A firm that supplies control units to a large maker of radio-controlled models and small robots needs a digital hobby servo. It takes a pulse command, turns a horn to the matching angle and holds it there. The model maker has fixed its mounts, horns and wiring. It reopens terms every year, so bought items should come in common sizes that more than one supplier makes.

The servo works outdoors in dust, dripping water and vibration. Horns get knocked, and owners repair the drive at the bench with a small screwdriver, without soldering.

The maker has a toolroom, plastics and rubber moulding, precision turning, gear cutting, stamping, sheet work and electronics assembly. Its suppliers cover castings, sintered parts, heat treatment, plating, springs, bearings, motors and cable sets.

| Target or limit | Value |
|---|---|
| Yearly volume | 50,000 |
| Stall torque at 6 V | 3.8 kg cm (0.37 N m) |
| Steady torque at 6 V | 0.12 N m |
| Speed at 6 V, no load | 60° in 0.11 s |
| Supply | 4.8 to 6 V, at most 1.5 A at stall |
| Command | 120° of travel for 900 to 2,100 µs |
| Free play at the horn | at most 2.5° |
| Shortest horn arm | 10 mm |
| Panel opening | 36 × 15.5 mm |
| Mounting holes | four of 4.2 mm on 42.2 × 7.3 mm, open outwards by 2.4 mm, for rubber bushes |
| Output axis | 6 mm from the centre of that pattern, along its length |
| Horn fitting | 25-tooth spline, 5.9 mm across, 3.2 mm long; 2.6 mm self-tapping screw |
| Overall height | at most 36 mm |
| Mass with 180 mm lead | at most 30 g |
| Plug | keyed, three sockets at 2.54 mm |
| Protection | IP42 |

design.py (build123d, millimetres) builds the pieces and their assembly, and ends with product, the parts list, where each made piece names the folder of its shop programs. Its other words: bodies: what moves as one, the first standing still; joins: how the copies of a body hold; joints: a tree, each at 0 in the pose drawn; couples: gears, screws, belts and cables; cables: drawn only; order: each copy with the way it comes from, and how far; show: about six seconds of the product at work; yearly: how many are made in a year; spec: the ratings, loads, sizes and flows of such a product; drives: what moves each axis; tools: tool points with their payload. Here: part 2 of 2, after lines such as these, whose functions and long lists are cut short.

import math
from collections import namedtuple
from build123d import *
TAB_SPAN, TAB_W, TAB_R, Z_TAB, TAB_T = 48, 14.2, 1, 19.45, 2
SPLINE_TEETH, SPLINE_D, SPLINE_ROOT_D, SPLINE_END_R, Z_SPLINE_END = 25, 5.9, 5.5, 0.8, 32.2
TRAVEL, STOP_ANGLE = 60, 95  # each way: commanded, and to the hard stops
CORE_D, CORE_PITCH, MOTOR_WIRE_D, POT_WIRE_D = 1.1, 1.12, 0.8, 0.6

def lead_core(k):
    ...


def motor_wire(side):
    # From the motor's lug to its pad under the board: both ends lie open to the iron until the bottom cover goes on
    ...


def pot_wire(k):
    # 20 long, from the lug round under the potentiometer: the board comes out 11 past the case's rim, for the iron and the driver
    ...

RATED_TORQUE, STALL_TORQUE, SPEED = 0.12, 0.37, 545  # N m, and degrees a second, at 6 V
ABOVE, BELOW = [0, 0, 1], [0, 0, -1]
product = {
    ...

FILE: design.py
    # Supply rail: 4.8 to 6 V, 1.3 A at stall (the board bears 1.5 A), from the receiver by the plug and the red and brown cores to J1.
    # Logic rail: 3.3 V, 10 mA, from regulator U2 to the microcontroller U1 and the potentiometer.
    # Command: 900 to 2100 us pulses by the orange core to J1, and through R1 to U1.
    # Motor: bridge Q1 to Q4 (12 A transistors), by J2 and two 28 AWG wires. Its current returns through the 68 milliohm shunt R10, which U1 reads by R11.
    # Potentiometer: three 32 AWG wires to J3, the wiper to U1's converter.
    # There is no brake and no stop button: the bridge shorts the motor, and pulling the plug cuts the drive.
    # By the shunt, U1 holds the motor to 1.05 A (0.37 N m), and after 3 s of stall or a like heating to 0.39 A (0.7 W, the rated torque).
    # U1's firmware, which does this and closes the loop, is left out
    "cables": [
        *[{"d": CORE_D, "finish": f"{colour} plastic", "through": lead_core(k)} for k, colour in ((1, "#e8862a"), (0, "#c0281e"), (-1, "#5a3622"))],
        *[{"d": MOTOR_WIRE_D, "finish": f"{colour} plastic", "through": motor_wire(k)} for k, colour in ((1, "#c0281e"), (-1, "#202020"))],
        *[{"d": POT_WIRE_D, "finish": f"{colour} plastic", "through": pot_wire(k)} for k, colour in ((1, "#202020"), (0, "#e6c832"), (-1, "#c0281e"))],
    ],
    "order": [
        {"put": ["Middle case-1"]},
        # Pins and outer ring are pressed while the case is empty, so that an anvil backs deck and hood.
        {"put": ["Long pin-1", "Short pin-1"], "from": ABOVE, "travel": 8},
        {"put": ["Lower bearing inner-1", "Lower bearing outer-1"], "from": ABOVE, "travel": 8},
        {"group": "motor", "steps": [{"put": ["Motor-1", "Motor rotor-1"]}, {"put": ["Motor pinion-1"], "from": ABOVE, "travel": 4}]},
        {"put": ["@motor"], "from": BELOW, "travel": 18},
        # The potentiometer comes with its wires on, and its bush pilots it under the bearing.
        {"put": ["Potentiometer-1", "Pot shaft-1"], "from": BELOW, "travel": 16},
        {"put": ["Pot screw-1", "Pot screw-2"], "from": BELOW, "travel": 14},
        # The lead, through its grommet, and the potentiometer's wires are soldered to the board outside the case, so these three go in together
        {"put": ["Board-1"], "from": BELOW, "travel": 6},
        {"put": ["Grommet-1"], "from": BELOW, "travel": 6},
        {"put": ["Plug-1"], "from": [0, 1, 0], "travel": 10},
        {"put": ["First gear-1"], "from": ABOVE, "travel": 14},
        {"put": ["Second gear-1"], "from": ABOVE, "travel": 13},
        {"put": ["Third gear-1"], "from": ABOVE, "travel": 11},
        # A key on its flats turns the potentiometer to neutral first; they then lie along the case, as does the output gear's lug.
        {"put": ["Output gear-1"], "from": ABOVE, "travel": 17},
        {"group": "top", "steps": [{"put": ["Top cover-1"]}, {"put": ["Upper bearing inner-1", "Upper bearing outer-1"], "from": BELOW, "travel": 13}]},
        {"put": ["@top"], "from": ABOVE, "travel": 18},  # over teeth, pins and shaft hole that are greased first
        {"group": "bottom", "steps": [{"put": ["Bottom cover-1"]}, {"put": ["Insulating pad-1"], "from": ABOVE, "travel": 5}]},
        {"put": ["@bottom"], "from": BELOW, "travel": 6},
        {"put": [f"Case screw-{k}" for k in (1, 2, 3, 4)], "from": BELOW, "travel": 22},
        {"put": ["Label-1"], "from": ABOVE, "travel": 6},
    ],
    "show": [
        {"move": {"output": TRAVEL}, "seconds": 1.2},
        {"move": {"output": -TRAVEL}, "seconds": 2},
        {"move": {"output": TRAVEL / 2}, "seconds": 1.4},
        {"move": {"output": -TRAVEL / 2}, "seconds": 0.9},
        {"move": {"output": 0}, "seconds": 0.7},
    ],
    "spec": {"grams": 26, "volts": 6, "watts": 7.8, "ip": 42, "size": [TAB_SPAN, None, Z_SPLINE_END],
             "work": [{"drive": "rotor", "by": "motor", "out": "output", "travel": 2 * TRAVEL, "newtons": 1000 * STALL_TORQUE, "rated": 4}],
             "loads": [{"joint": "output", "newton_metres": STALL_TORQUE}]},
}
